Subject: Circular wafer probe card, 300 a year

We test display-driver wafers. We need a circular probe card that links our tester to two chips at a time, so that bad chips are found before packaging. We will take 300 a year, and aim for €4,000 a card with little tooling. The pad map is fixed, but the tester channel list changes from order to order.

Each chip has a row of 128 output pads at 0.25 mm pitch and, 21.2 mm away, a parallel row of 45 inputs at 0.7 mm. Chips step by 22 mm, so one chip's inputs lie 0.8 mm from the next chip's outputs. The nine middle inputs alternate ground and fast signals. The four fast ones need 50 ohm to within 15 mm of the chip.

Each pad wants 10 to 30 mN at 75 µm of chuck travel past first touch, and the card must survive 100 µm. Tips may slide 40 µm at most. They must be level within 20 µm, last 100,000 touchdowns and drift no more than 10 µm to either side between 25 and 75 °C. Nothing but the contacts may come within 0.15 mm of the wafer, even when tips are worn. We inspect the middle rows by microscope from the tester side.

The card hangs in our holder by a 230 mm rim, tips 12 ± 0.5 mm below its wafer-side face. Dowels of 2 mm at 85 mm radius, at 45° and 225°, locate it. Other 2 mm pins stand at 85 mm (135°) and 96.5 mm (45°, 135°, 225°). M2 screws at 92.5 and 102.5 mm on all four diagonals hold it. Spring pins press on the other face between 156 and 224 mm diameter, 1300 N in all. They leave 10 mm lanes on the diagonals and 13 mm of depth. Their push must not move the tips over 10 µm. Please stay under 1.5 kg.

We assume the usual shop for this trade: machining, sheet metal and clean benches, with suppliers for boards, castings, mouldings, ceramics and fine wire.

## Design

**Touching 346 pads**

Two chips of 128 outputs and 45 inputs make 346 contacts. At 30 mN each the wafer could push back with about 10 N, which is little. The spring pins push with 1300 N, and the tips must hardly notice. So this is a stiffness problem with a fine wiring problem on top.

For the contacts I weigh bought spring probes, standing upright in drilled guide plates, against bent wires that reach over the pads as cantilevers. Even at €8 each, 346 probes take €2,800 of the €4,000, before any guide plates. Bent wires cost little but bench time, so I take them.

The wire is tungsten, 0.1 mm thick, with a free arm of 3 mm. Its stiffness is 3EI/L³ = 3 × 400,000 × 4.9e-6 / 27 = 0.22 N/mm. That gives 16 mN at 75 µm and 22 mN at 100 µm. Wire of 0.15 mm would be five times stiffer and press with about 80 mN, far over the limit. Root strain at 100 µm is 3 × 0.05 × 0.1 / 9 = 0.17%, so the arm springs back.

The arm slopes 7°, which makes the tip slide and scrape the pad. The longer tips stand 0.4 mm over their knees, the others 0.3 mm. The longer ones slide 0.1 × (tan 7° + 1.5 × 0.4 / 3) = 32 µm at full travel, ignoring friction.

**Where four rows can stand**

The two middle rows are 0.8 mm apart, so their arms must run outwards, back to back. One narrow head carries both. The outer rows each get a bar of their own. All four rows are gripped in epoxy, cast in place on seats that slope with the wires. One pierced template holds every tip while the epoxy cures, so the carriers' small height errors disappear into the castings.

The second chip's outputs start at the head and run towards its input bar. I first try to land their wires in the 11.6 mm between head and bar. At 2 mm pitch beside a 32 mm row, 128 lands need eight columns, 14 mm from first to last, which does not fit. So the input bar becomes a bridge. Its tunnel, 26 mm wide and 3 mm high, passes 88 wires; the other 40 go round its ends. The first chip has only 36 slow inputs, and these do land between the head and the output bar, in an opening in the field plate.

**Keeping 1300 N away from the tips**

The FR4 board is 4.8 mm thick, varies by 0.2 mm and creeps. If it carried the head, the tips would follow it. I put a steel plate on the tester side instead, 11.4 mm thick, which is 12 mm stock ground on both faces. Per unit width it is (200/22) × (11.4/4.8)³, or about 120 times, stiffer than the board. A full steel disc of 228 mm would weigh 3.6 kg and cover the tester pads. I keep a hub of 76 × 82 mm and four spokes, 9 mm wide where they pass between the pads, and let the holder's screws clamp them.

The head and bars stand on six hollow dowels that pass freely through the laminates to the hub. The dowel bodies are 6.3 mm tall against 5.8 mm of board and field plate. That leaves 0.5 mm of air, and 0.3 mm with the thickest board. The screws run through the dowels, so no laminate is clamped between a carrier and the plate.

**Heat**

The farthest tip is 26.8 mm from the centre. At the brief's ±25 K an aluminium structure would leave silicon by (23 − 2.6)e-6 × 25 × 26.8 = 14 µm, which fails. Stainless 304 gives 9.6 µm and uses up the whole allowance. Invar would be best, but the price aim rules it out. Stainless 430 gives 5 µm, so plate, dowels, head base and bars are all 430 and no joint between them is driven to slip. I rate the card for 20 to 85 °C and match the template to the middle of that range; at its ends the drift is 7 µm. The ring under the middle rows is alumina, which expands still more like silicon.

**Wiring**

The channel list changes with each order, so each slow signal needle gets its own fine insulated copper wire to a land on the board. A soldered joint is 0.45 mm thick and the needles are 0.25 mm apart. I therefore lay them in two layers whose shanks dip at 25° and 55° behind the epoxy. Within a layer the pitch is 0.5 mm, which leaves 0.05 mm between joints, and a poured epoxy seal keeps them apart. The eight fast lines are micro coax. Their screens lie on copper strips, one for each chip, where the ground needles also end, 12.5 mm out from the tips.

**Making 300 a year**

Nothing here justifies a mould or a die.
- The backing plate is laser-cut, stress-relieved, ground, milled and drilled, with all dowel sockets reamed in one set-up.
- Head base and bars are milled and blackened. The nest for the ring has 3 mm corners, which a cutter can leave.
- Dowels are turned, with ground spigots.
- The ring is diamond-ground from fired alumina. It has no threads, and its screw holes open to the ends so that no thin web can crack.
- The ring clamp is milled from aluminium sheet, the rails are sawn from flat bar, and the field plate is routed from 1 mm G10.
- The ground strips are laser-cut and bent.
- The board is a multilayer etched laminate from a supplier.
- Screws are bought: eight M2×12, two M3×20 and four M5×20.

**Building it up**

Dowels go into the plate, then board, field plate and rails. Head base, ring and clamp follow, then the bars. Wires are soldered to the slow signal needles singly at the bench. Needles are laid in the template, lower layer first, and the four beds are cast and cured. Wires are then dressed and soldered to the board, and the long ones taped down. The ground strips slide in under their needles and the coax is soldered. Seals and screw locks are poured last. The card is washed, its tips are lapped level and nudged onto their pads, and it is tested for opens, shorts and leakage.

**Against the brief**

- Pads: met, 346 needles at the given pitches.
- Force: met by calculation, 16 mN at 75 µm, and 12 mN at a tip that lies 20 µm behind the first, where 10 to 30 mN is asked. Survival at 100 µm: met by calculation, as 0.17% strain is about 670 MPa and drawn tungsten wire bears roughly 2,500 MPa.
- Slide: met by calculation, 32 µm at worst without friction, against 40 µm.
- Level within 20 µm: to be tested after lapping.
- 100,000 touchdowns: to be tested.
- Drift: met by calculation, 7 µm of the permitted 10 µm even at 20 and 85 °C.
- Clearance: met as drawn, to be measured on each card. The beds lie 0.45 mm below new tips; less 0.15 mm of wear and 0.1 mm of travel, 0.20 mm remains. A bed cast by hand may therefore stand only 0.05 mm too high.
- 50 ohm: the screens end about 13 mm of wire from the chip, inside 15 mm. The impedance itself is to be tested.
- Microscope view: met as drawn for the middle rows. The laminates can shift by 0.2 mm, and with a 32 mm slot that would hide the last output tip at one end. The sight slot is therefore 33 mm long in every part that it pierces, as 0.5 mm more at each end outdoes the 0.2 mm shift. The outer rows cannot be seen this way.
- Holder: met. The 230 mm rim, one 2.05 mm hole, one radial slot and clearance holes suit the pins and screws. Tips stand at 12 mm, within 0.2 mm for board thickness, less up to 0.15 mm for wear. Together that is 0.35 mm, inside the ± 0.5 mm.
- Tester side: the depth is met, 11.4 mm of 13 mm, but the fit of the 9 mm spokes in their 10 mm lanes isn't shown. With its play taken up to one side, 0.45 mm at the lane's outer end, a spoke still stays 0.05 mm inside its lane, which errors in cutting and drilling can use up. The spokes must be made narrower before release. The 1.6 mm left over takes only low heads on the docking screws, and the buyer has yet to be asked for these.
- Movement under 1300 N: estimated at 5 µm, to be worked out again for narrower spokes and tested.
- Mass: met, 1.2 kg under a limit of 1.5 kg.
- Changing channel lists: served by the separate wires, but not shown. The model has one wiring layout and no tracks from lands to tester pads; these must be laid out and tried against a second list.
- Price: not costed. Bent wires, 430 steel and the absence of moulds serve it; hand soldering works against it. Suppliers' quotes and timed bench work must settle it before release.

Some weak spots stay open. Without the docking screws the head would move by an estimated 0.12 mm, so the card must never be tested loose on its rim. The programmed chuck height is the only stop for the arms, so I must ask the buyer to limit it to 100 µm past first touch. A ground strip bears only about 3 N, and a finger bends the needles, so the card is handled by its rim. It also needs a cover for storage and carrying, which isn't in the model yet.

design.py (build123d, millimetres) builds the pieces and their assembly, and ends with product, the parts list, where each made piece names the folder of its shop programs. Its other words: joins: how the copies of a body hold; order: each copy with the way it comes from, and how far; show: about six seconds of the product at work; stands: false if it is held, hung or bolted down; mounted: what a wall, door or bench holds; part_of: the larger machine; limbs: a latch, tab or flap that bends as part of its piece; carries: the load of its use; yearly: how many are made in a year; spec: the ratings, loads, sizes and flows of such a product; harnesses: wires and cables with their ends, holds and runs, cut to length.

FILE: design.py
"""Two-site cantilever probe card, lying wafer side up."""
from cmath import phase, rect
from collections import namedtuple
from math import copysign, cos, degrees, radians, sin, tan

from build123d import *


# Main board. The tester's card holder, which has no public standard, bears it at the rim and at the docking screws.
BOARD_D = 230
BOARD_T = 4.8  # held within 0.2
DIAGONALS = (45, 135, 225, 315)
DOCK_SCREWS = [(r, a) for r in (92.5, 102.5) for a in DIAGONALS]  # radius, angle
DOCK_PINS = [(r, a) for r in (85, 96.5) for a in DIAGONALS[:3]]  # on three diagonals, so it cannot dock turned round
DATUM_HOLE, DATUM_SLOT = DOCK_PINS[0], DOCK_PINS[2]  # these two locate on the holder's 2 mm dowels; the others clear theirs
DATUM_D, DATUM_L = 2.05, 2.6
PIN_LOAD = 1300  # N, a full ring of the tester's spring pins
SIGHT_W, SIGHT_L = 3, 33  # slot through which the head's tips are seen from the tester side, wherever the laminates lie in their play
CLEAR = {2: 2.4, 3: 3.4}  # clearance holes, by thread

# Stiffener and field plate
BACK_W, BACK_L, BACK_T, BACK_R, BACK_SIGHT_W = 76, 82, 11.4, 3, 10
SPOKE = [(40, 9), (76, 4.5), (114, 4.5)]  # radius and half width; it runs between the tester pads to the rim
SPOKE_HOLE_D = 2.8  # clears the docking screws and pins wherever the board lies in its play on the hub
STEP_W, STEP_DEPTH = 20, 2  # the spokes stand off the soldered wire ends
RELIEF_X, RELIEF_W, RELIEF_L, RELIEF_R = -20, 11, 35, 3  # clears lands and capacitors
FIELD_T = 1
WELL_X, WELL_W, WELL_L, WELL_R = -18, 6, 35, 1.5  # opening under the input tails of site 1
RAIL_L, RAIL_W, RAIL_T, RAIL_Y = 72, 6, 3, 38
RAIL_HOLES = (-33, -24, 0, 33)
RAIL_THREAD_L, RAIL_PILOT_D, RAIL_PILOT_L = 4.2, 1.6, 5.5
FIELD_W, FIELD_L = RAIL_L, 2 * RAIL_Y + RAIL_W
CORNER_R = 1

# Head and side bars. Each stands on two hollow dowels, which pass freely through the laminates to the stiffener.
Dowel = namedtuple("Dowel", "bore spigot body passage")
DOWELS = {3: Dowel(3.2, 5, 7, 7.4), 5: Dowel(5.3, 7, 9, 9.4)}  # by thread
SPIGOT_L, SPIGOT_PLAY, SPIGOT_LEAD, SOCKET_DEPTH = 2, 0.01, 0.2, 3
LIFT = 0.5  # air between the field plate and a carrier
TIP_H = 11  # tips over the field plate
INNER_X, OUTER_X = 0.4, 21.6  # rows of tips
SITES = {1: (-OUTER_X, -INNER_X), 2: (INNER_X, OUTER_X)}  # output row, input row
SCREW_Y = 21.5
HEAD_LOCK, BAR_LOCK = (6.6, 2.3), (11.5, 3.8)  # resin over the screw heads: across, high
BASE_W, BASE_L, BASE_T = 17, 53, 3.5
NEST_DEPTH, NEST_PLAY = 1, 0.2  # the ring's cement fills the play
RING_W, RING_L, RING_R, RING_FLOOR, RING_ROOT_R = 14, 48, 3, 3, 0.4
CLAMP_W, CLAMP_L, CLAMP_T = 6, 50, 1.5
Bar = namedtuple("Bar", "x width length screw_x near_r far_r")  # x runs from its row of tips toward the tails
OUTPUT_BAR = Bar(6.5, 14, 61, 5.5, CORNER_R, CORNER_R)
INPUT_BAR = Bar(4.5, 12, 56, 4.5, 5.5, 2.5)
BAR_T = 4.5
TUNNEL_W, TUNNEL_H = 26, 3  # the output tails of site 2 pass under the input bar

# Needles and beds
NEEDLE_D, KNEE_R, SLOPE, TIP_LEAN = 0.1, 0.2, 7, 6
TIP_W, TAPER, POINT_X = 0.025, 1 / 20, 0.3
UPPER, LOWER = 0.3, 0.4  # knees of the two layers, under the tips
ARM = 3  # free length
OVERDRIVE, TIP_FORCE = 0.1, 0.022  # mm, and N on each needle
Needle = namedtuple("Needle", "knee dip shank")  # behind the bed the shanks dip away from the wafer, and the layers part
NEEDLES = {"Upper needle": Needle(UPPER, 25, 3), "Lower needle": Needle(LOWER, 55, 3), "Ground needle": Needle(UPPER, 20, 6)}
DIP_X, DIP_R = 6.9, 0.5
OUTPUTS, OUTPUT_PITCH = 128, 0.25  # count and pitch suit the finest tail wire
INPUTS, INPUT_PITCH = 45, 0.7  # likewise
GROUNDS, FAST, SUPPLIES = range(18, 27, 2), range(19, 26, 2), {11: "VDD", 35: "VDDA"}  # places in an input row
BED_W, BED_L = RING_W / 2 - INNER_X - ARM, 33
BED_TOP, SEAT = 0.45, 0.9  # under the tips
LAP, JOINT_D, TAIL_D = 1, 0.45, 0.5  # a tail's solder joint along the end of its shank, and its insulation
SEAL_R, SEAL_TOP = 3.5, 0.8  # round the dips; under the tips
STRIP_X, STRIP_W, STRIP_L, STRIP_T, STRIP_R = 12.5, 3.2, 36, 0.5, 0.5
STRIP_FOOT = 3

# Solder lands
LAND_PITCH, COLUMN_PITCH = 2, 3
OUTPUT_LAND_X = {1: 48, 2: 45}  # innermost column of each site, from the centre
INPUT_LAND_X = 57
COAX_D = 0.81
SCREEN_D = 0.65  # under the coax's jacket

BOARD_Z = BACK_T + BOARD_T
FIELD_Z = BOARD_Z + FIELD_T
CARRIER_Z = FIELD_Z + LIFT
RING_Z = CARRIER_Z + BASE_T - NEST_DEPTH
TIP_Z = FIELD_Z + TIP_H
FLEX = round(degrees(OVERDRIVE / ARM), 1)
SCREWS = {2: [(x, y) for y in (-RAIL_Y, RAIL_Y) for x in RAIL_HOLES],
          3: [(0, y) for y in (-SCREW_Y, SCREW_Y)],
          5: [(x, y) for x in (-OUTER_X - OUTPUT_BAR.screw_x, OUTER_X + INPUT_BAR.screw_x) for y in (-SCREW_Y, SCREW_Y)]}
PASSAGES = {2: CLEAR[2], **{thread: dowel.passage for thread, dowel in DOWELS.items()}}  # holes in the laminates


def polar(radius, angle):
    return radius * cos(radians(angle)), radius * sin(radians(angle))


def knee(depth):
    return depth * tan(radians(TIP_LEAN)), -depth


def on_slope(x, depth):
    """(x, z) from the tip, on the slope that starts at a knee of this depth."""
    return x, -depth - (x - knee(depth)[0]) * tan(radians(SLOPE))


def on_shank(name, past=0):
    """(x, z) on the line of a needle's shank, this far past its end."""
    depth, dip, shank = NEEDLES[name]
    (x, z), (dx, dz) = on_slope(DIP_X, depth), polar(shank + past, -dip)
    return x + dx, z + dz


def needle_path(name):
    """(x, z) of a needle's tip, its knee, its dip and the end of its shank."""
    depth = NEEDLES[name].knee
    return [(0, 0), knee(depth), on_slope(DIP_X, depth), on_shank(name)]


def point_facets():
    """The two flanks and the front of the point. Its back is the wire's own skin."""
    flanks = [Plane((NEEDLE_D / 2, side * TIP_W / 2, 0), z_dir=(-TAPER / 2, side, TAPER / 2)) for side in (-1, 1)]
    return [*flanks, Plane((NEEDLE_D / 2 - TIP_W, 0, 0), z_dir=(-1, 0, TAPER - tan(radians(TIP_LEAN))))]


def spaced(count, pitch):
    return [(k - (count - 1) / 2) * pitch for k in range(count)]


OUTPUT_ROW = [("Lower needle" if k % 2 else "Upper needle", y) for k, y in enumerate(spaced(OUTPUTS, OUTPUT_PITCH))]
INPUT_ROW = [("Ground needle" if k in GROUNDS else "Upper needle" if k in FAST else "Lower needle", y)
             for k, y in enumerate(spaced(INPUTS, INPUT_PITCH))]
STRIP_H = TIP_H + on_shank("Ground needle")[1] - NEEDLE_D / 2  # the ground needles end on the strip
SEAT_H = TIP_H - LIFT + on_slope(ARM, SEAT)[1]  # front edge of a bed's seat, over its carrier's underside
RING_H = CARRIER_Z + SEAT_H - RING_Z


def seat_plane(x, z):
    """The slope under a bed, through its front edge."""
    return Plane((x, 0, z), z_dir=(copysign(sin(radians(SLOPE)), x), 0, cos(radians(SLOPE))))


def make_backing_plate():
    """A hub behind the head, on four spokes that the docking screws clamp with the board."""
    with BuildPart() as plate:
        with BuildSketch() as plan:
            Rectangle(BACK_W, BACK_L)
            with PolarLocations(0, len(DIAGONALS), DIAGONALS[0]):
                Polygon(*[(r, -half) for r, half in SPOKE], *SPOKE[::-1], align=None)
            fillet(plan.vertices(), BACK_R)
            SlotOverall(SIGHT_L, BACK_SIGHT_W, rotation=90, mode=Mode.SUBTRACT)
            with Locations((RELIEF_X, 0)):
                RectangleRounded(RELIEF_W, RELIEF_L, RELIEF_R, mode=Mode.SUBTRACT)
        extrude(amount=BACK_T)
        with BuildSketch(Plane.XY.offset(BACK_T)):
            RectangleRounded(BACK_W + 2 * STEP_W, BACK_L + 2 * STEP_W, BACK_R + STEP_W)
            RectangleRounded(BACK_W, BACK_L, BACK_R, mode=Mode.SUBTRACT)
        extrude(amount=-STEP_DEPTH, mode=Mode.SUBTRACT)
        with Locations((0, 0, BACK_T)):
            with Locations(SCREWS[2]):
                CounterBoreHole(RAIL_PILOT_D / 2, 1, RAIL_THREAD_L, RAIL_PILOT_L)
            for thread, dowel in DOWELS.items():
                with Locations(SCREWS[thread]):
                    CounterBoreHole(thread / 2, dowel.spigot / 2, SOCKET_DEPTH)
            with Locations([polar(*place) for place in DOCK_SCREWS + DOCK_PINS]):
                Hole(SPOKE_HOLE_D / 2)
    return plate.part


def make_main_board():
    with BuildPart() as board:
        with BuildSketch():
            Circle(BOARD_D / 2)
            SlotOverall(SIGHT_L, SIGHT_W, rotation=90, mode=Mode.SUBTRACT)
            with Locations(polar(*DATUM_SLOT)):
                SlotOverall(DATUM_L, DATUM_D, rotation=DATUM_SLOT[1], mode=Mode.SUBTRACT)
        extrude(amount=BOARD_T)
        for thread, places in SCREWS.items():
            with Locations(places):
                Hole(PASSAGES[thread] / 2)
        with Locations(polar(*DATUM_HOLE)):
            Hole(DATUM_D / 2)
        with Locations([polar(*place) for place in DOCK_SCREWS + DOCK_PINS if place not in (DATUM_HOLE, DATUM_SLOT)]):
            Hole(CLEAR[2] / 2)
    return board.part


def make_field_plate():
    with BuildPart() as plate:
        with BuildSketch():
            RectangleRounded(FIELD_W, FIELD_L, CORNER_R)
            SlotOverall(SIGHT_L, SIGHT_W, rotation=90, mode=Mode.SUBTRACT)
            with Locations((WELL_X, 0)):
                RectangleRounded(WELL_W, WELL_L, WELL_R, mode=Mode.SUBTRACT)
        extrude(amount=FIELD_T)
        for thread, places in SCREWS.items():
            with Locations(places):
                Hole(PASSAGES[thread] / 2)
    return plate.part


def make_rail():
    with BuildPart() as rail:
        with BuildSketch():
            Rectangle(RAIL_L, RAIL_W)
        extrude(amount=RAIL_T)
        with Locations([(x, 0) for x in RAIL_HOLES]):
            Hole(CLEAR[2] / 2)
    return rail.part


def make_dowel(thread):
    """The shoulders set a carrier's height, the spigots its place; its screw passes through."""
    size, height = DOWELS[thread], CARRIER_Z - BACK_T
    with BuildPart() as dowel:
        Cylinder((size.spigot - SPIGOT_PLAY) / 2, height + 2 * SPIGOT_L)
        chamfer(dowel.edges().filter_by(GeomType.CIRCLE), SPIGOT_LEAD)
        Cylinder(size.body / 2, height)
        Hole(size.bore / 2)
    return dowel.part


def head_plate(width, length, radius, thickness):
    """A layer of the head, with the sight slot and two screw holes."""
    with BuildPart() as plate:
        with BuildSketch():
            RectangleRounded(width, length, radius)
            SlotOverall(SIGHT_L, SIGHT_W, rotation=90, mode=Mode.SUBTRACT)
        extrude(amount=thickness)
        with Locations(SCREWS[3]):
            Hole(CLEAR[3] / 2)
    return plate.part


def make_head_base():
    with BuildPart() as base:
        add(head_plate(BASE_W, BASE_L, CORNER_R, BASE_T))
        with BuildSketch(Plane.XY.offset(BASE_T)):
            RectangleRounded(RING_W + NEST_PLAY, RING_L + NEST_PLAY, RING_R)
        extrude(amount=-NEST_DEPTH, mode=Mode.SUBTRACT)
        with Locations(SCREWS[3]):
            Hole(DOWELS[3].spigot / 2)
    return base.part


def make_ring():
    with BuildPart() as ring:
        add(head_plate(RING_W, RING_L, RING_R, RING_H))
        with BuildSketch(Plane.XY.offset(RING_FLOOR)):
            Rectangle(2 * (INNER_X + ARM), RING_L)
        extrude(amount=RING_H, mode=Mode.SUBTRACT)
        floor = ring.faces().filter_by(Axis.Z).sort_by(Axis.Z)[1]
        fillet(floor.outer_wire().edges().filter_by(Axis.Y), RING_ROOT_R)
        with BuildSketch():  # the screw holes open to the ends, so that no thin web can crack
            with Locations((0, -RING_L / 2), (0, RING_L / 2)):
                Rectangle(CLEAR[3], RING_L - 2 * SCREW_Y)
        extrude(amount=RING_FLOOR, mode=Mode.SUBTRACT)
        for side in (-1, 1):
            split(bisect_by=seat_plane(side * (INNER_X + ARM), RING_H), keep=Keep.BOTTOM)
    return ring.part


def make_ring_clamp():
    return head_plate(CLAMP_W, CLAMP_L, CORNER_R, CLAMP_T)


def side_bar(size):
    """A foot with two reamed holes, and a ridge whose sloping top carries a bed."""
    with BuildPart() as bar:
        with BuildSketch() as foot:
            with Locations((size.x, 0)):
                Rectangle(size.width, size.length)
            fillet(foot.vertices().group_by(Axis.Y)[0], size.near_r)
            fillet(foot.vertices().group_by(Axis.Y)[-1], size.far_r)
        extrude(amount=BAR_T)
        with BuildSketch():
            with Locations((ARM + BED_W / 2, 0)):
                Rectangle(BED_W, BED_L)
        extrude(amount=SEAT_H)
        split(bisect_by=seat_plane(ARM, SEAT_H), keep=Keep.BOTTOM)
        with Locations((size.screw_x, -SCREW_Y), (size.screw_x, SCREW_Y)):
            Hole(DOWELS[5].spigot / 2)
    return bar.part


def make_output_bar():
    return side_bar(OUTPUT_BAR)


def make_input_bar():
    with BuildPart() as bar:
        add(side_bar(INPUT_BAR))
        with BuildSketch():
            with Locations((INPUT_BAR.x, 0)):
                Rectangle(INPUT_BAR.width, TUNNEL_W)
        extrude(amount=TUNNEL_H, mode=Mode.SUBTRACT)
    return bar.part


def bent_wire(name):
    """The tip is the origin; the shank falls away toward +x."""
    with BuildPart() as wire:
        with BuildLine(Plane.XZ) as path:
            FilletPolyline(*needle_path(name), radius=(KNEE_R, DIP_R))
        with BuildSketch(Plane(path.line @ 0, z_dir=path.line % 0)):
            Circle(NEEDLE_D / 2)
        sweep()
    return wire.part


def make_needle(name):
    """The tip is 25 um square when new, and 33 um after 0.15 of lapping and wear."""
    with BuildPart() as needle:
        add(bent_wire(name))
        for facet in (*point_facets(), Plane.XY):
            with BuildPart(mode=Mode.SUBTRACT):
                Box(2 * POINT_X, 1, 1)
                split(bisect_by=facet)
    return needle.part


def make_bed(row):
    """Epoxy round a row of needles, cast straight onto its seat."""
    back = ARM + BED_W
    with BuildPart() as epoxy:
        with BuildSketch(Plane.XZ):
            Polygon(on_slope(ARM, SEAT), on_slope(back, SEAT), (back, -BED_TOP), (ARM, -BED_TOP), align=None)
        extrude(amount=BED_L / 2, both=True)
        with Locations([(ARM, y, on_slope(ARM, NEEDLES[name].knee)[1]) for name, y in row]):
            Cylinder(NEEDLE_D / 2, 3 * BED_W, rotation=(0, 90 + SLOPE, 0), mode=Mode.SUBTRACT)
    return epoxy.part


def make_seal(row):
    """A bead of epoxy behind a bed. It parts the shanks and their solder joints, and grips the tails' insulation."""
    with BuildPart() as seal:
        with BuildSketch(Plane.XZ):
            with Locations(on_slope(DIP_X, UPPER)):
                Circle(SEAL_R)
            with Locations((ARM + BED_W, -SEAL_TOP)):
                Rectangle(2 * SEAL_R, 2 * SEAL_R, align=(Align.MIN, Align.MAX), mode=Mode.INTERSECT)
        extrude(amount=BED_L / 2, both=True)
        for name in dict(row):
            wire, (x, z) = bent_wire(name), on_shank(name)
            with Locations([(0, y, 0) for piece, y in row if piece == name]):
                add(wire, mode=Mode.SUBTRACT)
                if name != "Ground needle":
                    with Locations((x, 0, z)):
                        Cylinder(JOINT_D / 2, 2 * LAP, rotation=(0, 90 + NEEDLES[name].dip, 0), mode=Mode.SUBTRACT)
    return seal.part


def make_ground_strip():
    """A copper bridge over the input tails."""
    leg, toe, low, high = (STRIP_L - STRIP_T) / 2, STRIP_L / 2 + STRIP_FOOT, STRIP_T / 2, STRIP_H - STRIP_T / 2
    with BuildPart() as strip:
        with BuildLine(Plane.YZ):
            FilletPolyline((-toe, low), (-leg, low), (-leg, high), (leg, high), (leg, low), (toe, low), radius=STRIP_R + low)
        with BuildSketch(Plane.XZ.offset(toe)):
            Rectangle(STRIP_W, STRIP_T, align=(Align.CENTER, Align.MIN))
        sweep()
    return strip.part


def make_rail_screw(d=2, length=12, head_d=3.8, head_h=2, key=1.5):
    """ISO 4762 M2x12."""
    with BuildPart() as screw:
        Cylinder(head_d / 2, head_h, align=(Align.CENTER, Align.CENTER, Align.MIN))
        chamfer(screw.edges().sort_by(Axis.Z)[-1], d / 10)
        Cylinder(d / 2, length, align=(Align.CENTER, Align.CENTER, Align.MAX))
        with BuildSketch(Plane.XY.offset(head_h)):
            RegularPolygon(key / 2, 6, major_radius=False)
        extrude(amount=-head_h / 2, mode=Mode.SUBTRACT)
    return screw.part


def button_screw(d, length, head_d, head_h, key):
    """ISO 7380."""
    rim, crown = (head_d / 2, 0.15 * head_h), (0.6 * key, head_h)
    with BuildPart() as screw:
        with BuildSketch(Plane.XZ):
            with BuildLine():
                Polyline(crown, (0, head_h), (0, -length), (d / 2, -length), (d / 2, 0), (head_d / 2, 0), rim)
                RadiusArc(rim, crown, -0.6 * head_d)
            make_face()
        revolve()
        with BuildSketch(Plane.XY.offset(head_h)):
            RegularPolygon(key / 2, 6, major_radius=False)
        extrude(amount=-0.6 * head_h, mode=Mode.SUBTRACT)
    return screw.part


def make_head_screw():
    return button_screw(d=3, length=20, head_d=5.7, head_h=1.65, key=2)


def make_bar_screw():
    return button_screw(d=5, length=20, head_d=9.5, head_h=2.75, key=3)


def make_lock(screw, across, high):
    """A blob of resin over a screw's head. It ends where the bed's seat begins."""
    with BuildPart() as lock:
        Cylinder(across / 2, high, align=(Align.CENTER, Align.CENTER, Align.MIN))
        fillet(lock.edges().sort_by(Axis.Z)[-1], 0.95 * high)
        split(bisect_by=Plane.XZ.offset(SCREW_Y - BED_L / 2), keep=Keep.BOTTOM)
        add(screw, mode=Mode.SUBTRACT)
    return lock.part


def in_row(x, y=0, z=TIP_Z):
    """A place in the row of tips at x. Every row points toward the centre."""
    return Location((x, y, z), (0, 0, 0 if x > 0 else 180))


def at_screws(thread, z):
    return [Location((x, y, z), (0, 0, 0 if y > 0 else 180)) for x, y in SCREWS[thread]]


# The points of a way are (x, y, height over the board).
Probe = namedtuple("Probe", "piece copy x y")
Land = namedtuple("Land", "ref net x y kind")
probes, lands, harnesses = [], [], []

BUNDLES = [  # output tails of site 2 round the ends of the input bar: needles, shift of their lands, middle line
    (range(0, 16), 0, [(13.7, -14, 8.5), (15.5, -22, 5.5), (19.3, -28.3, 3), (24.5, -30.5, 1.9), (29, -30.5, 1.8),
                       (34, -30.5, 1.9), (40, -30.5, 4.3)]),
    (range(104, 128), 4, [(14.5, 13, 8.5), (15, 22, 5.5), (17, 29, 3), (21.5, 31.6, 1.9), (29, 31.6, 1.8),
                          (34, 31.6, 1.9), (40, 31.6, 4.3)])]
COAX_PAIRS = {  # middle lines of the clock pair and the data pair; no hairpin, as coax needs R4
    1: [[(-17.5, -1.4, 9.4), (-17.5, -17, 8), (-14, -26.5, 5), (-2, -31.5, 1.45), (20, -33.8, 3.4), (37, -33.8, 3.4)],
        [(-19.3, 1.4, 9.4), (-19.3, -18, 8), (-15.5, -28, 4.5), (-2, -33.8, 1.45), (36, -33.8, 2.4)]],
    2: [[(39, -1.4, 9.4), (47, 2, 9), (56, 2.5, 8), (64, -1.5, 4.5), (66.5, -11, 0.45), (61, -23, 6.5), (49, -30, 6.5)],
        [(39, 1.4, 9.4), (47, 5, 9), (57, 5.5, 8), (66, 0, 4.5), (68.5, -11, 0.45), (64.5, -23, 4.5), (59, -30, 5)]]}
COAX_SEATS = {1: "Field plate-1", 2: "Main board-1"}
COAX_LANDS = {1: (52.5, -43), 2: (48, -37)}  # the first of each four
GROUND_LEADS = {  # from each end of a strip to its land
    1: [[(-12.9, -26, 8), (-12.9, -42.5, 5), (-12.9, -42.5, 0)], [(-12.9, 26, 8), (-12.9, 42.5, 5), (-12.9, 42.5, 0)]],
    2: [[(34.3, -21, 9), (39.5, -42, 5.5), (39.5, -42, 0)], [(34.3, 20, 9), (38, 25, 8), (39.5, 42, 5.5), (39.5, 42, 0)]]}


def beside(way, offset):
    """A way that keeps this far to the left of another."""
    heads = [phase(complex(b[0] - a[0], b[1] - a[1])) for a, b in zip(way, way[1:])]
    shifts = [2j * offset / (rect(1, -a) + rect(1, -b)) for a, b in zip(heads[:1] + heads, heads + heads[-1:])]
    return [(x + s.real, y + s.imag, h) for (x, y, h), s in zip(way, shifts)]


def add_needle(piece, x, y):
    """Lists a needle, and gives the solder joint along the end of its shank."""
    probe = Probe(piece, f"{piece}-{sum(p.piece == piece for p in probes) + 1}", x, y)
    probes.append(probe)
    (back, z), (dx, dz) = on_shank(piece, -LAP), polar(1, -NEEDLES[piece].dip)
    return {"on": probe.copy, "after": probe.copy, "by": "solder", "out": [copysign(dx, x), 0, dz],
            "at": [x + copysign(back, x), y, TIP_Z + z]}


def add_line(net, kind, joint, way, after, out=(0, 0, 1), **conductors):
    """Lists a line that is dressed by hand from a joint to the land at the end of its way, and cut to length there."""
    land = Land(f"J{len(lands) + 2}", net, *way[-1][:2], kind)
    lands.append(land)
    points = [[x, y, BOARD_Z + h] for x, y, h in way[:-1]]
    harnesses.append({"name": f"{net} {land.ref}", "after": after,
                      "runs": [{"via": ["head", 0, *points, "land"], "dressed": True}],
                      "ends": {"head": joint, "land": {"board": "Main board-1", "ref": land.ref, "out": out}}, **conductors})


def add_tail(net, joint, way, after, colour="brown", amps=0.01):
    add_line(net, "tail", joint, way, after, wires=[[net, "head.1", "land.1", f"AWG40 polyimide {colour}", amps]])


def hold_down(harness, by, seat):
    """Polyimide tape or a dab of epoxy at its lowest point keeps a long line from sagging onto the wafer"""
    via = harness["runs"][0]["via"]
    n = via.index(min(via[2:-1], key=lambda point: point[2]))
    along = Vector(via[n + 1][:2]) - Vector(via[n][:2])
    harness["holds"] = {"hold": {"by": by, "on": seat, "at": via[n], "along": tuple(along.normalized())}}
    via[n:n + 1] = "hold", 0


def wire_outputs(site, x):
    """Four tails go to each row of lands, those of the lower layer to the nearer two."""
    side = round(copysign(1, x))
    for k, (piece, y) in enumerate((piece, side * y) for piece, y in OUTPUT_ROW[::side]):
        lower = piece == "Lower needle"
        land_x = side * (OUTPUT_LAND_X[site] + COLUMN_PITCH * (k % 4 // 2 + 2 * (1 - lower)))
        land_y, lane = spaced(OUTPUTS // 4, LAND_PITCH)[k // 4], spaced(OUTPUTS, LAND_PITCH / 4)[k]
        if site == 1:
            way = [(-34.5, y, 8.3), (-40, 1.2 * y, 7), (-44.5, lane, 5.4)]
        else:
            way = [(19.5 - 5.5 * lower, y, 1.9), (OUTER_X + STRIP_X, y, 1.8), (37.5, y, 1.9), (41.5, lane, 4.7)]
            for needles, shift, middle in BUNDLES:
                if k in needles:
                    way = beside([(x, *middle[0][1:]), *middle], y - middle[0][1])[1:]
                    land_y, lane = land_y + shift, lane + shift
        way = [(u, v, h - lower * max(TAIL_D, h / 5)) for u, v, h in way]
        way += [(land_x - side, lane, 4.3), (land_x, land_y, 0)]
        add_tail(f"S{site}_OUT{k + 1}", add_needle(piece, x, y), way, f"Output bed-{site}")
        if site == 2:
            hold_down(harnesses[-1], "tape", "Field plate-1")


def wire_fast(site, n, joint):
    """A coaxial line: its core laps a needle's shank, its screen lies on the ground strip. One end lists both joints"""
    net, (x, y, z) = f"S{site}_{('CLKP', 'CLKN', 'DATP', 'DATN')[n]}", joint["at"]
    side = copysign(1, x)
    middle, land = COAX_PAIRS[site][n // 2], (COAX_LANDS[site][0] + side * n * COLUMN_PITCH, COAX_LANDS[site][1], 0)
    way = [*beside([(x, *middle[0][1:]), *middle, land], side * (n % 2 - 0.5) * (COAX_D + 0.05))[1:-1], land]
    screen = [SITES[site][1] + side * STRIP_X, y, FIELD_Z + STRIP_H + SCREEN_D / 2]
    joint |= {"exit": [side, 0, 0], "pins": {"1": joint["at"], "2": screen}}
    add_line(net, "coax", joint, way, f"Ground strip-{site}", tuple((Vector(way[-2]) - Vector(way[-1])).normalized()),
             cables=[{"kind": "grey coax 50 ohm", "d": COAX_D, "from": "head", "to": "land",
                      "cores": [[net, "1", "1", "grey", 0.01], ["GND", "2", "2", "grey", 0.01]]}])
    hold_down(harnesses[-1], "glue", COAX_SEATS[site])


def wire_inputs(site, x):
    """Supplies and slow inputs are wired before the ground strip bridges them; ground needles end on it."""
    for k, (piece, y) in enumerate(INPUT_ROW):
        joint = add_needle(piece, x, y)
        if k in FAST:
            wire_fast(site, FAST.index(k), joint)
        elif k not in GROUNDS:
            if site == 1:
                u, v = WELL_X - LAND_PITCH * (k % 3 - 1), spaced(INPUTS // 3, 3 * INPUT_PITCH)[k // 3]
                way = [(-11, y, 5.5), (u + 0.5, y, 4.3), (u, v, 0)]
            else:
                u, v = INPUT_LAND_X + COLUMN_PITCH * (k % 2), LAND_PITCH * (k // 2 - INPUTS // 4 + 0.5)
                way = [(31.5, y, 6.6), (39, y, 6.5), (48, (y + v) / 2, 6), (u - 0.5, v + k % 2 - 0.5, 5), (u, v, 0)]
            name, amps = (SUPPLIES[k], 0.1) if k in SUPPLIES else (f"IN{k + 1}", 0.01)
            add_tail(f"S{site}_{name}", joint, way, f"Input bed-{site}", ("brown", "orange")[k % 2], amps)


def wire_ground(site, x):
    """A doubled lead takes each end of the ground strip to the board."""
    for way in GROUND_LEADS[site]:
        end = copysign(1, way[0][1])
        joint = {"on": f"Ground strip-{site}", "by": "solder", "out": [0, end, 0], "row": [1, 0, 0], "pitch": 1.2,
                 "at": [x + copysign(STRIP_X, x), end * (STRIP_L / 2 - 1.5), FIELD_Z + STRIP_H + 0.45]}
        add_line("GND", "lead", joint, way, f"Ground strip-{site}",
                 wires=[["GND", f"head.{n}", f"land.{n}", "AWG26 PTFE black", 0.1] for n in (1, 2)])


for site, (output_x, input_x) in SITES.items():
    wire_outputs(site, output_x)
    wire_inputs(site, input_x)
    wire_ground(site, input_x)

if __name__ == "__main__":
    upper, lower, ground = map(make_needle, NEEDLES)
    rail, strip = make_rail(), make_ground_strip()
    output_bed, input_bed = make_bed(OUTPUT_ROW), make_bed(INPUT_ROW)
    joint_seal, input_seal = make_seal(OUTPUT_ROW), make_seal(INPUT_ROW)
    head_dowel, bar_dowel = map(make_dowel, DOWELS)
    rail_screw, head_screw, bar_screw = make_rail_screw(), make_head_screw(), make_bar_screw()
    head_lock, bar_lock = make_lock(head_screw, *HEAD_LOCK), make_lock(bar_screw, *BAR_LOCK)
    head_seats, bar_seats = at_screws(3, RING_Z + RING_FLOOR + CLAMP_T), at_screws(5, CARRIER_Z + BAR_T)
    assembly = Compound(children=[
        Location((0, 0, 0)) * make_backing_plate(),  # Backing plate-1
        Location((0, 0, BACK_T)) * make_main_board(),  # Main board-1
        Location((0, 0, BOARD_Z)) * make_field_plate(),  # Field plate-1
        *[Location((0, y, FIELD_Z)) * rail for y in (-RAIL_Y, RAIL_Y)],  # Rail
        *[place * rail_screw for place in at_screws(2, FIELD_Z + RAIL_T)],  # Rail screw
        *[place * head_dowel for place in at_screws(3, (BACK_T + CARRIER_Z) / 2)],  # Head dowel
        *[place * bar_dowel for place in at_screws(5, (BACK_T + CARRIER_Z) / 2)],  # Bar dowel
        Location((0, 0, CARRIER_Z)) * make_head_base(),  # Head base-1
        Location((0, 0, RING_Z)) * make_ring(),  # Ring-1
        Location((0, 0, RING_Z + RING_FLOOR)) * make_ring_clamp(),  # Ring clamp-1
        *[place * head_screw for place in head_seats],  # Head screw
        *[place * head_lock for place in head_seats],  # Head lock
        in_row(-OUTER_X, z=CARRIER_Z) * make_output_bar(),  # Output bar-1
        in_row(OUTER_X, z=CARRIER_Z) * make_input_bar(),  # Input bar-1
        *[place * bar_screw for place in bar_seats],  # Bar screw
        *[place * bar_lock for place in bar_seats],  # Bar lock
        *[in_row(x + copysign(STRIP_X, x), z=FIELD_Z) * strip for _, x in SITES.values()],  # Ground strip
        *[in_row(x) * output_bed for x, _ in SITES.values()],  # Output bed
        *[in_row(x) * input_bed for _, x in SITES.values()],  # Input bed
        *[in_row(x) * joint_seal for x, _ in SITES.values()],  # Joint seal
        *[in_row(x) * input_seal for _, x in SITES.values()],  # Input seal
        *[in_row(p.x, p.y) * upper for p in probes if p.piece == "Upper needle"],  # Upper needle
        *[in_row(p.x, p.y) * lower for p in probes if p.piece == "Lower needle"],  # Lower needle
        *[in_row(p.x, p.y) * ground for p in probes if p.piece == "Ground needle"],  # Ground needle
    ])


def made(name, material, finish):
    return {name: {"folder": name.lower().replace(" ", "_"), "material": material, "finish": finish}}


def copies(name, count):
    return [f"{name}-{n + 1}" for n in range(count)]


def from_above(*names):
    return {"put": names, "from": [0, 0, 1], "travel": 30}


def poured(*names):
    return {"put": names, "in_place": "poured"}


Row = namedtuple("Row", "bed seal seat x")
ROWS = [Row("Output bed-1", "Joint seal-1", "Output bar-1", -OUTER_X), Row("Input bed-1", "Input seal-1", "Ring-1", -INNER_X),
        Row("Output bed-2", "Joint seal-2", "Ring-1", INNER_X), Row("Input bed-2", "Input seal-2", "Input bar-1", OUTER_X)]
LOCKS = copies("Head lock", 2) + copies("Bar lock", 4)
ARMS = {(p.x, p.piece): p for p in probes}.values()


product = {
    "name": "Circular cantilever probe card",
    "yearly": 300,
    "part_of": "wafer prober",
    "pieces": {
        # Stiffener, dowels and carriers are one low-expansion steel, so that heat drives none of their joints to slip.
        **made("Backing plate", "stainless steel 430", "stainless steel"),
        **made("Head dowel", "stainless steel 430", "stainless steel"),
        **made("Bar dowel", "stainless steel 430", "stainless steel"),
        **made("Head base", "stainless steel 430", "blackened steel"),
        **made("Output bar", "stainless steel 430", "blackened steel"),
        **made("Input bar", "stainless steel 430", "blackened steel"),
        **made("Main board", "FR4", "#2fae5a plastic"),
        **made("Field plate", "G10 laminate", "#a89a50 plastic"),
        **made("Rail", "aluminium 6061-T6", "black anodised"),
        **made("Ring", "ceramic Al2O3", "white ceramic"),
        **made("Ring clamp", "aluminium 6061-T6", "black anodised"),
        **made("Ground strip", "copper", "copper"),
        **made("Output bed", "cast epoxy", "#333338 plastic"),
        **made("Input bed", "cast epoxy", "#333338 plastic"),
        **made("Joint seal", "cast epoxy", "#382416 plastic"),
        **made("Input seal", "cast epoxy", "#6e451c plastic"),
        **made("Head lock", "cast epoxy", "#0e0e14 plastic"),
        **made("Bar lock", "cast epoxy", "#0e0e14 plastic"),
        **made("Upper needle", "tungsten", "steel"),
        **made("Lower needle", "tungsten", "steel"),
        **made("Ground needle", "tungsten", "steel"),
        "Rail screw": {"bought": "ISO4762 M2x12", "material": "stainless steel 304", "finish": "stainless steel"},
        "Head screw": {"bought": "ISO7380 M3x20", "material": "stainless steel 304", "finish": "blackened steel"},
        "Bar screw": {"bought": "ISO7380 M5x20", "material": "stainless steel 304", "finish": "blackened steel"}},
    "joins": [["Ring-1", "Head base-1", "glue"],
              *[[row.bed, other, "glue"] for row in ROWS for other in (row.seat, row.seal)],
              *[[row.bed, p.copy, "glue"] for row in ROWS for p in probes if p.x == row.x],
              *[[lock, lock.replace("lock", "screw"), "glue"] for lock in LOCKS],
              *[[f"Ground strip-{site}", "Field plate-1", "glue"] for site in SITES],
              *[[p.copy, f"Ground strip-{site}", "solder"] for site, (_, x) in SITES.items()
                for p in probes if p.x == x and p.piece == "Ground needle"]],
    # One template on the finished carriers holds all tips level and in place until the beds have cured. Its holes match
    # the pads in the middle of range_c; at either end the farthest tip is 7 um off.
    # After the last step the card is washed, and its tips are lapped level and nudged onto their pads
    "order": [{"put": ["Backing plate-1"]}, from_above(*copies("Head dowel", 2), *copies("Bar dowel", 4)),
              from_above("Main board-1"), from_above("Field plate-1"),
              from_above(*copies("Rail", 2)), from_above(*copies("Rail screw", 8)),
              from_above("Head base-1"), from_above("Ring-1"), from_above("Ring clamp-1"), from_above(*copies("Head screw", 2)),
              from_above("Output bar-1", "Input bar-1"), from_above(*copies("Bar screw", 4)),
              *[from_above(*[p.copy for p in probes if NEEDLES[p.piece].knee == layer]) for layer in (LOWER, UPPER)],
              poured(*[row.bed for row in ROWS]),
              *[{"put": [f"Ground strip-{site}"], "path": [[copysign(2, x), 0, 0], [0, 0, 30]]} for site, (_, x) in SITES.items()],
              poured(*[row.seal for row in ROWS]), poured(*LOCKS)],
    "harnesses": harnesses,
    "limbs": [{"name": f"arm of {p.copy}", "of": p.copy, "box": [[-1, -1, -2], [ARM - NEEDLE_D, 1, 1]],
               "at": [p.x + copysign(ARM, p.x), p.y, TIP_Z + on_slope(ARM, NEEDLES[p.piece].knee)[1]],
               "axis": [0, -copysign(1, p.x), 0], "range": [0, FLEX]} for p in ARMS],
    "show": [{"move": {f"arm of {p.copy}": angle for p in ARMS}, "seconds": 1.5} for angle in (FLEX, 0) * 2],
    # In use the card hangs tips down. Its rim rests in the holder, and the docking screws clamp spokes and board to it.
    # The spring pins press the board into the holder, and the wafer loads the beds through the tips.
    "stands": False, "mounted": ["Main board-1"],
    "carries": [{"on": ["Main board-1"], "newtons": PIN_LOAD, "way": [0, 0, 1]},
                {"on": [row.bed for row in ROWS], "newtons": round(len(probes) * TIP_FORCE, 1)}],
    # The card only passes the chips' supplies on: VDD for their logic, as rated here, and VDDA of up to 20 V for their outputs
    "spec": {"size": [BOARD_D, BOARD_D, TIP_Z], "grams": 1200, "wafer": 200, "range_c": [20, 85], "volts": 3.3, "watts": 0.7,
             # Each tester has a drawing of its own for these two faces; the names are no standard's
             "mates": [["Main board-1", "probe card holder 230"], ["Main board-1", "tester spring pin ring"]]},
}
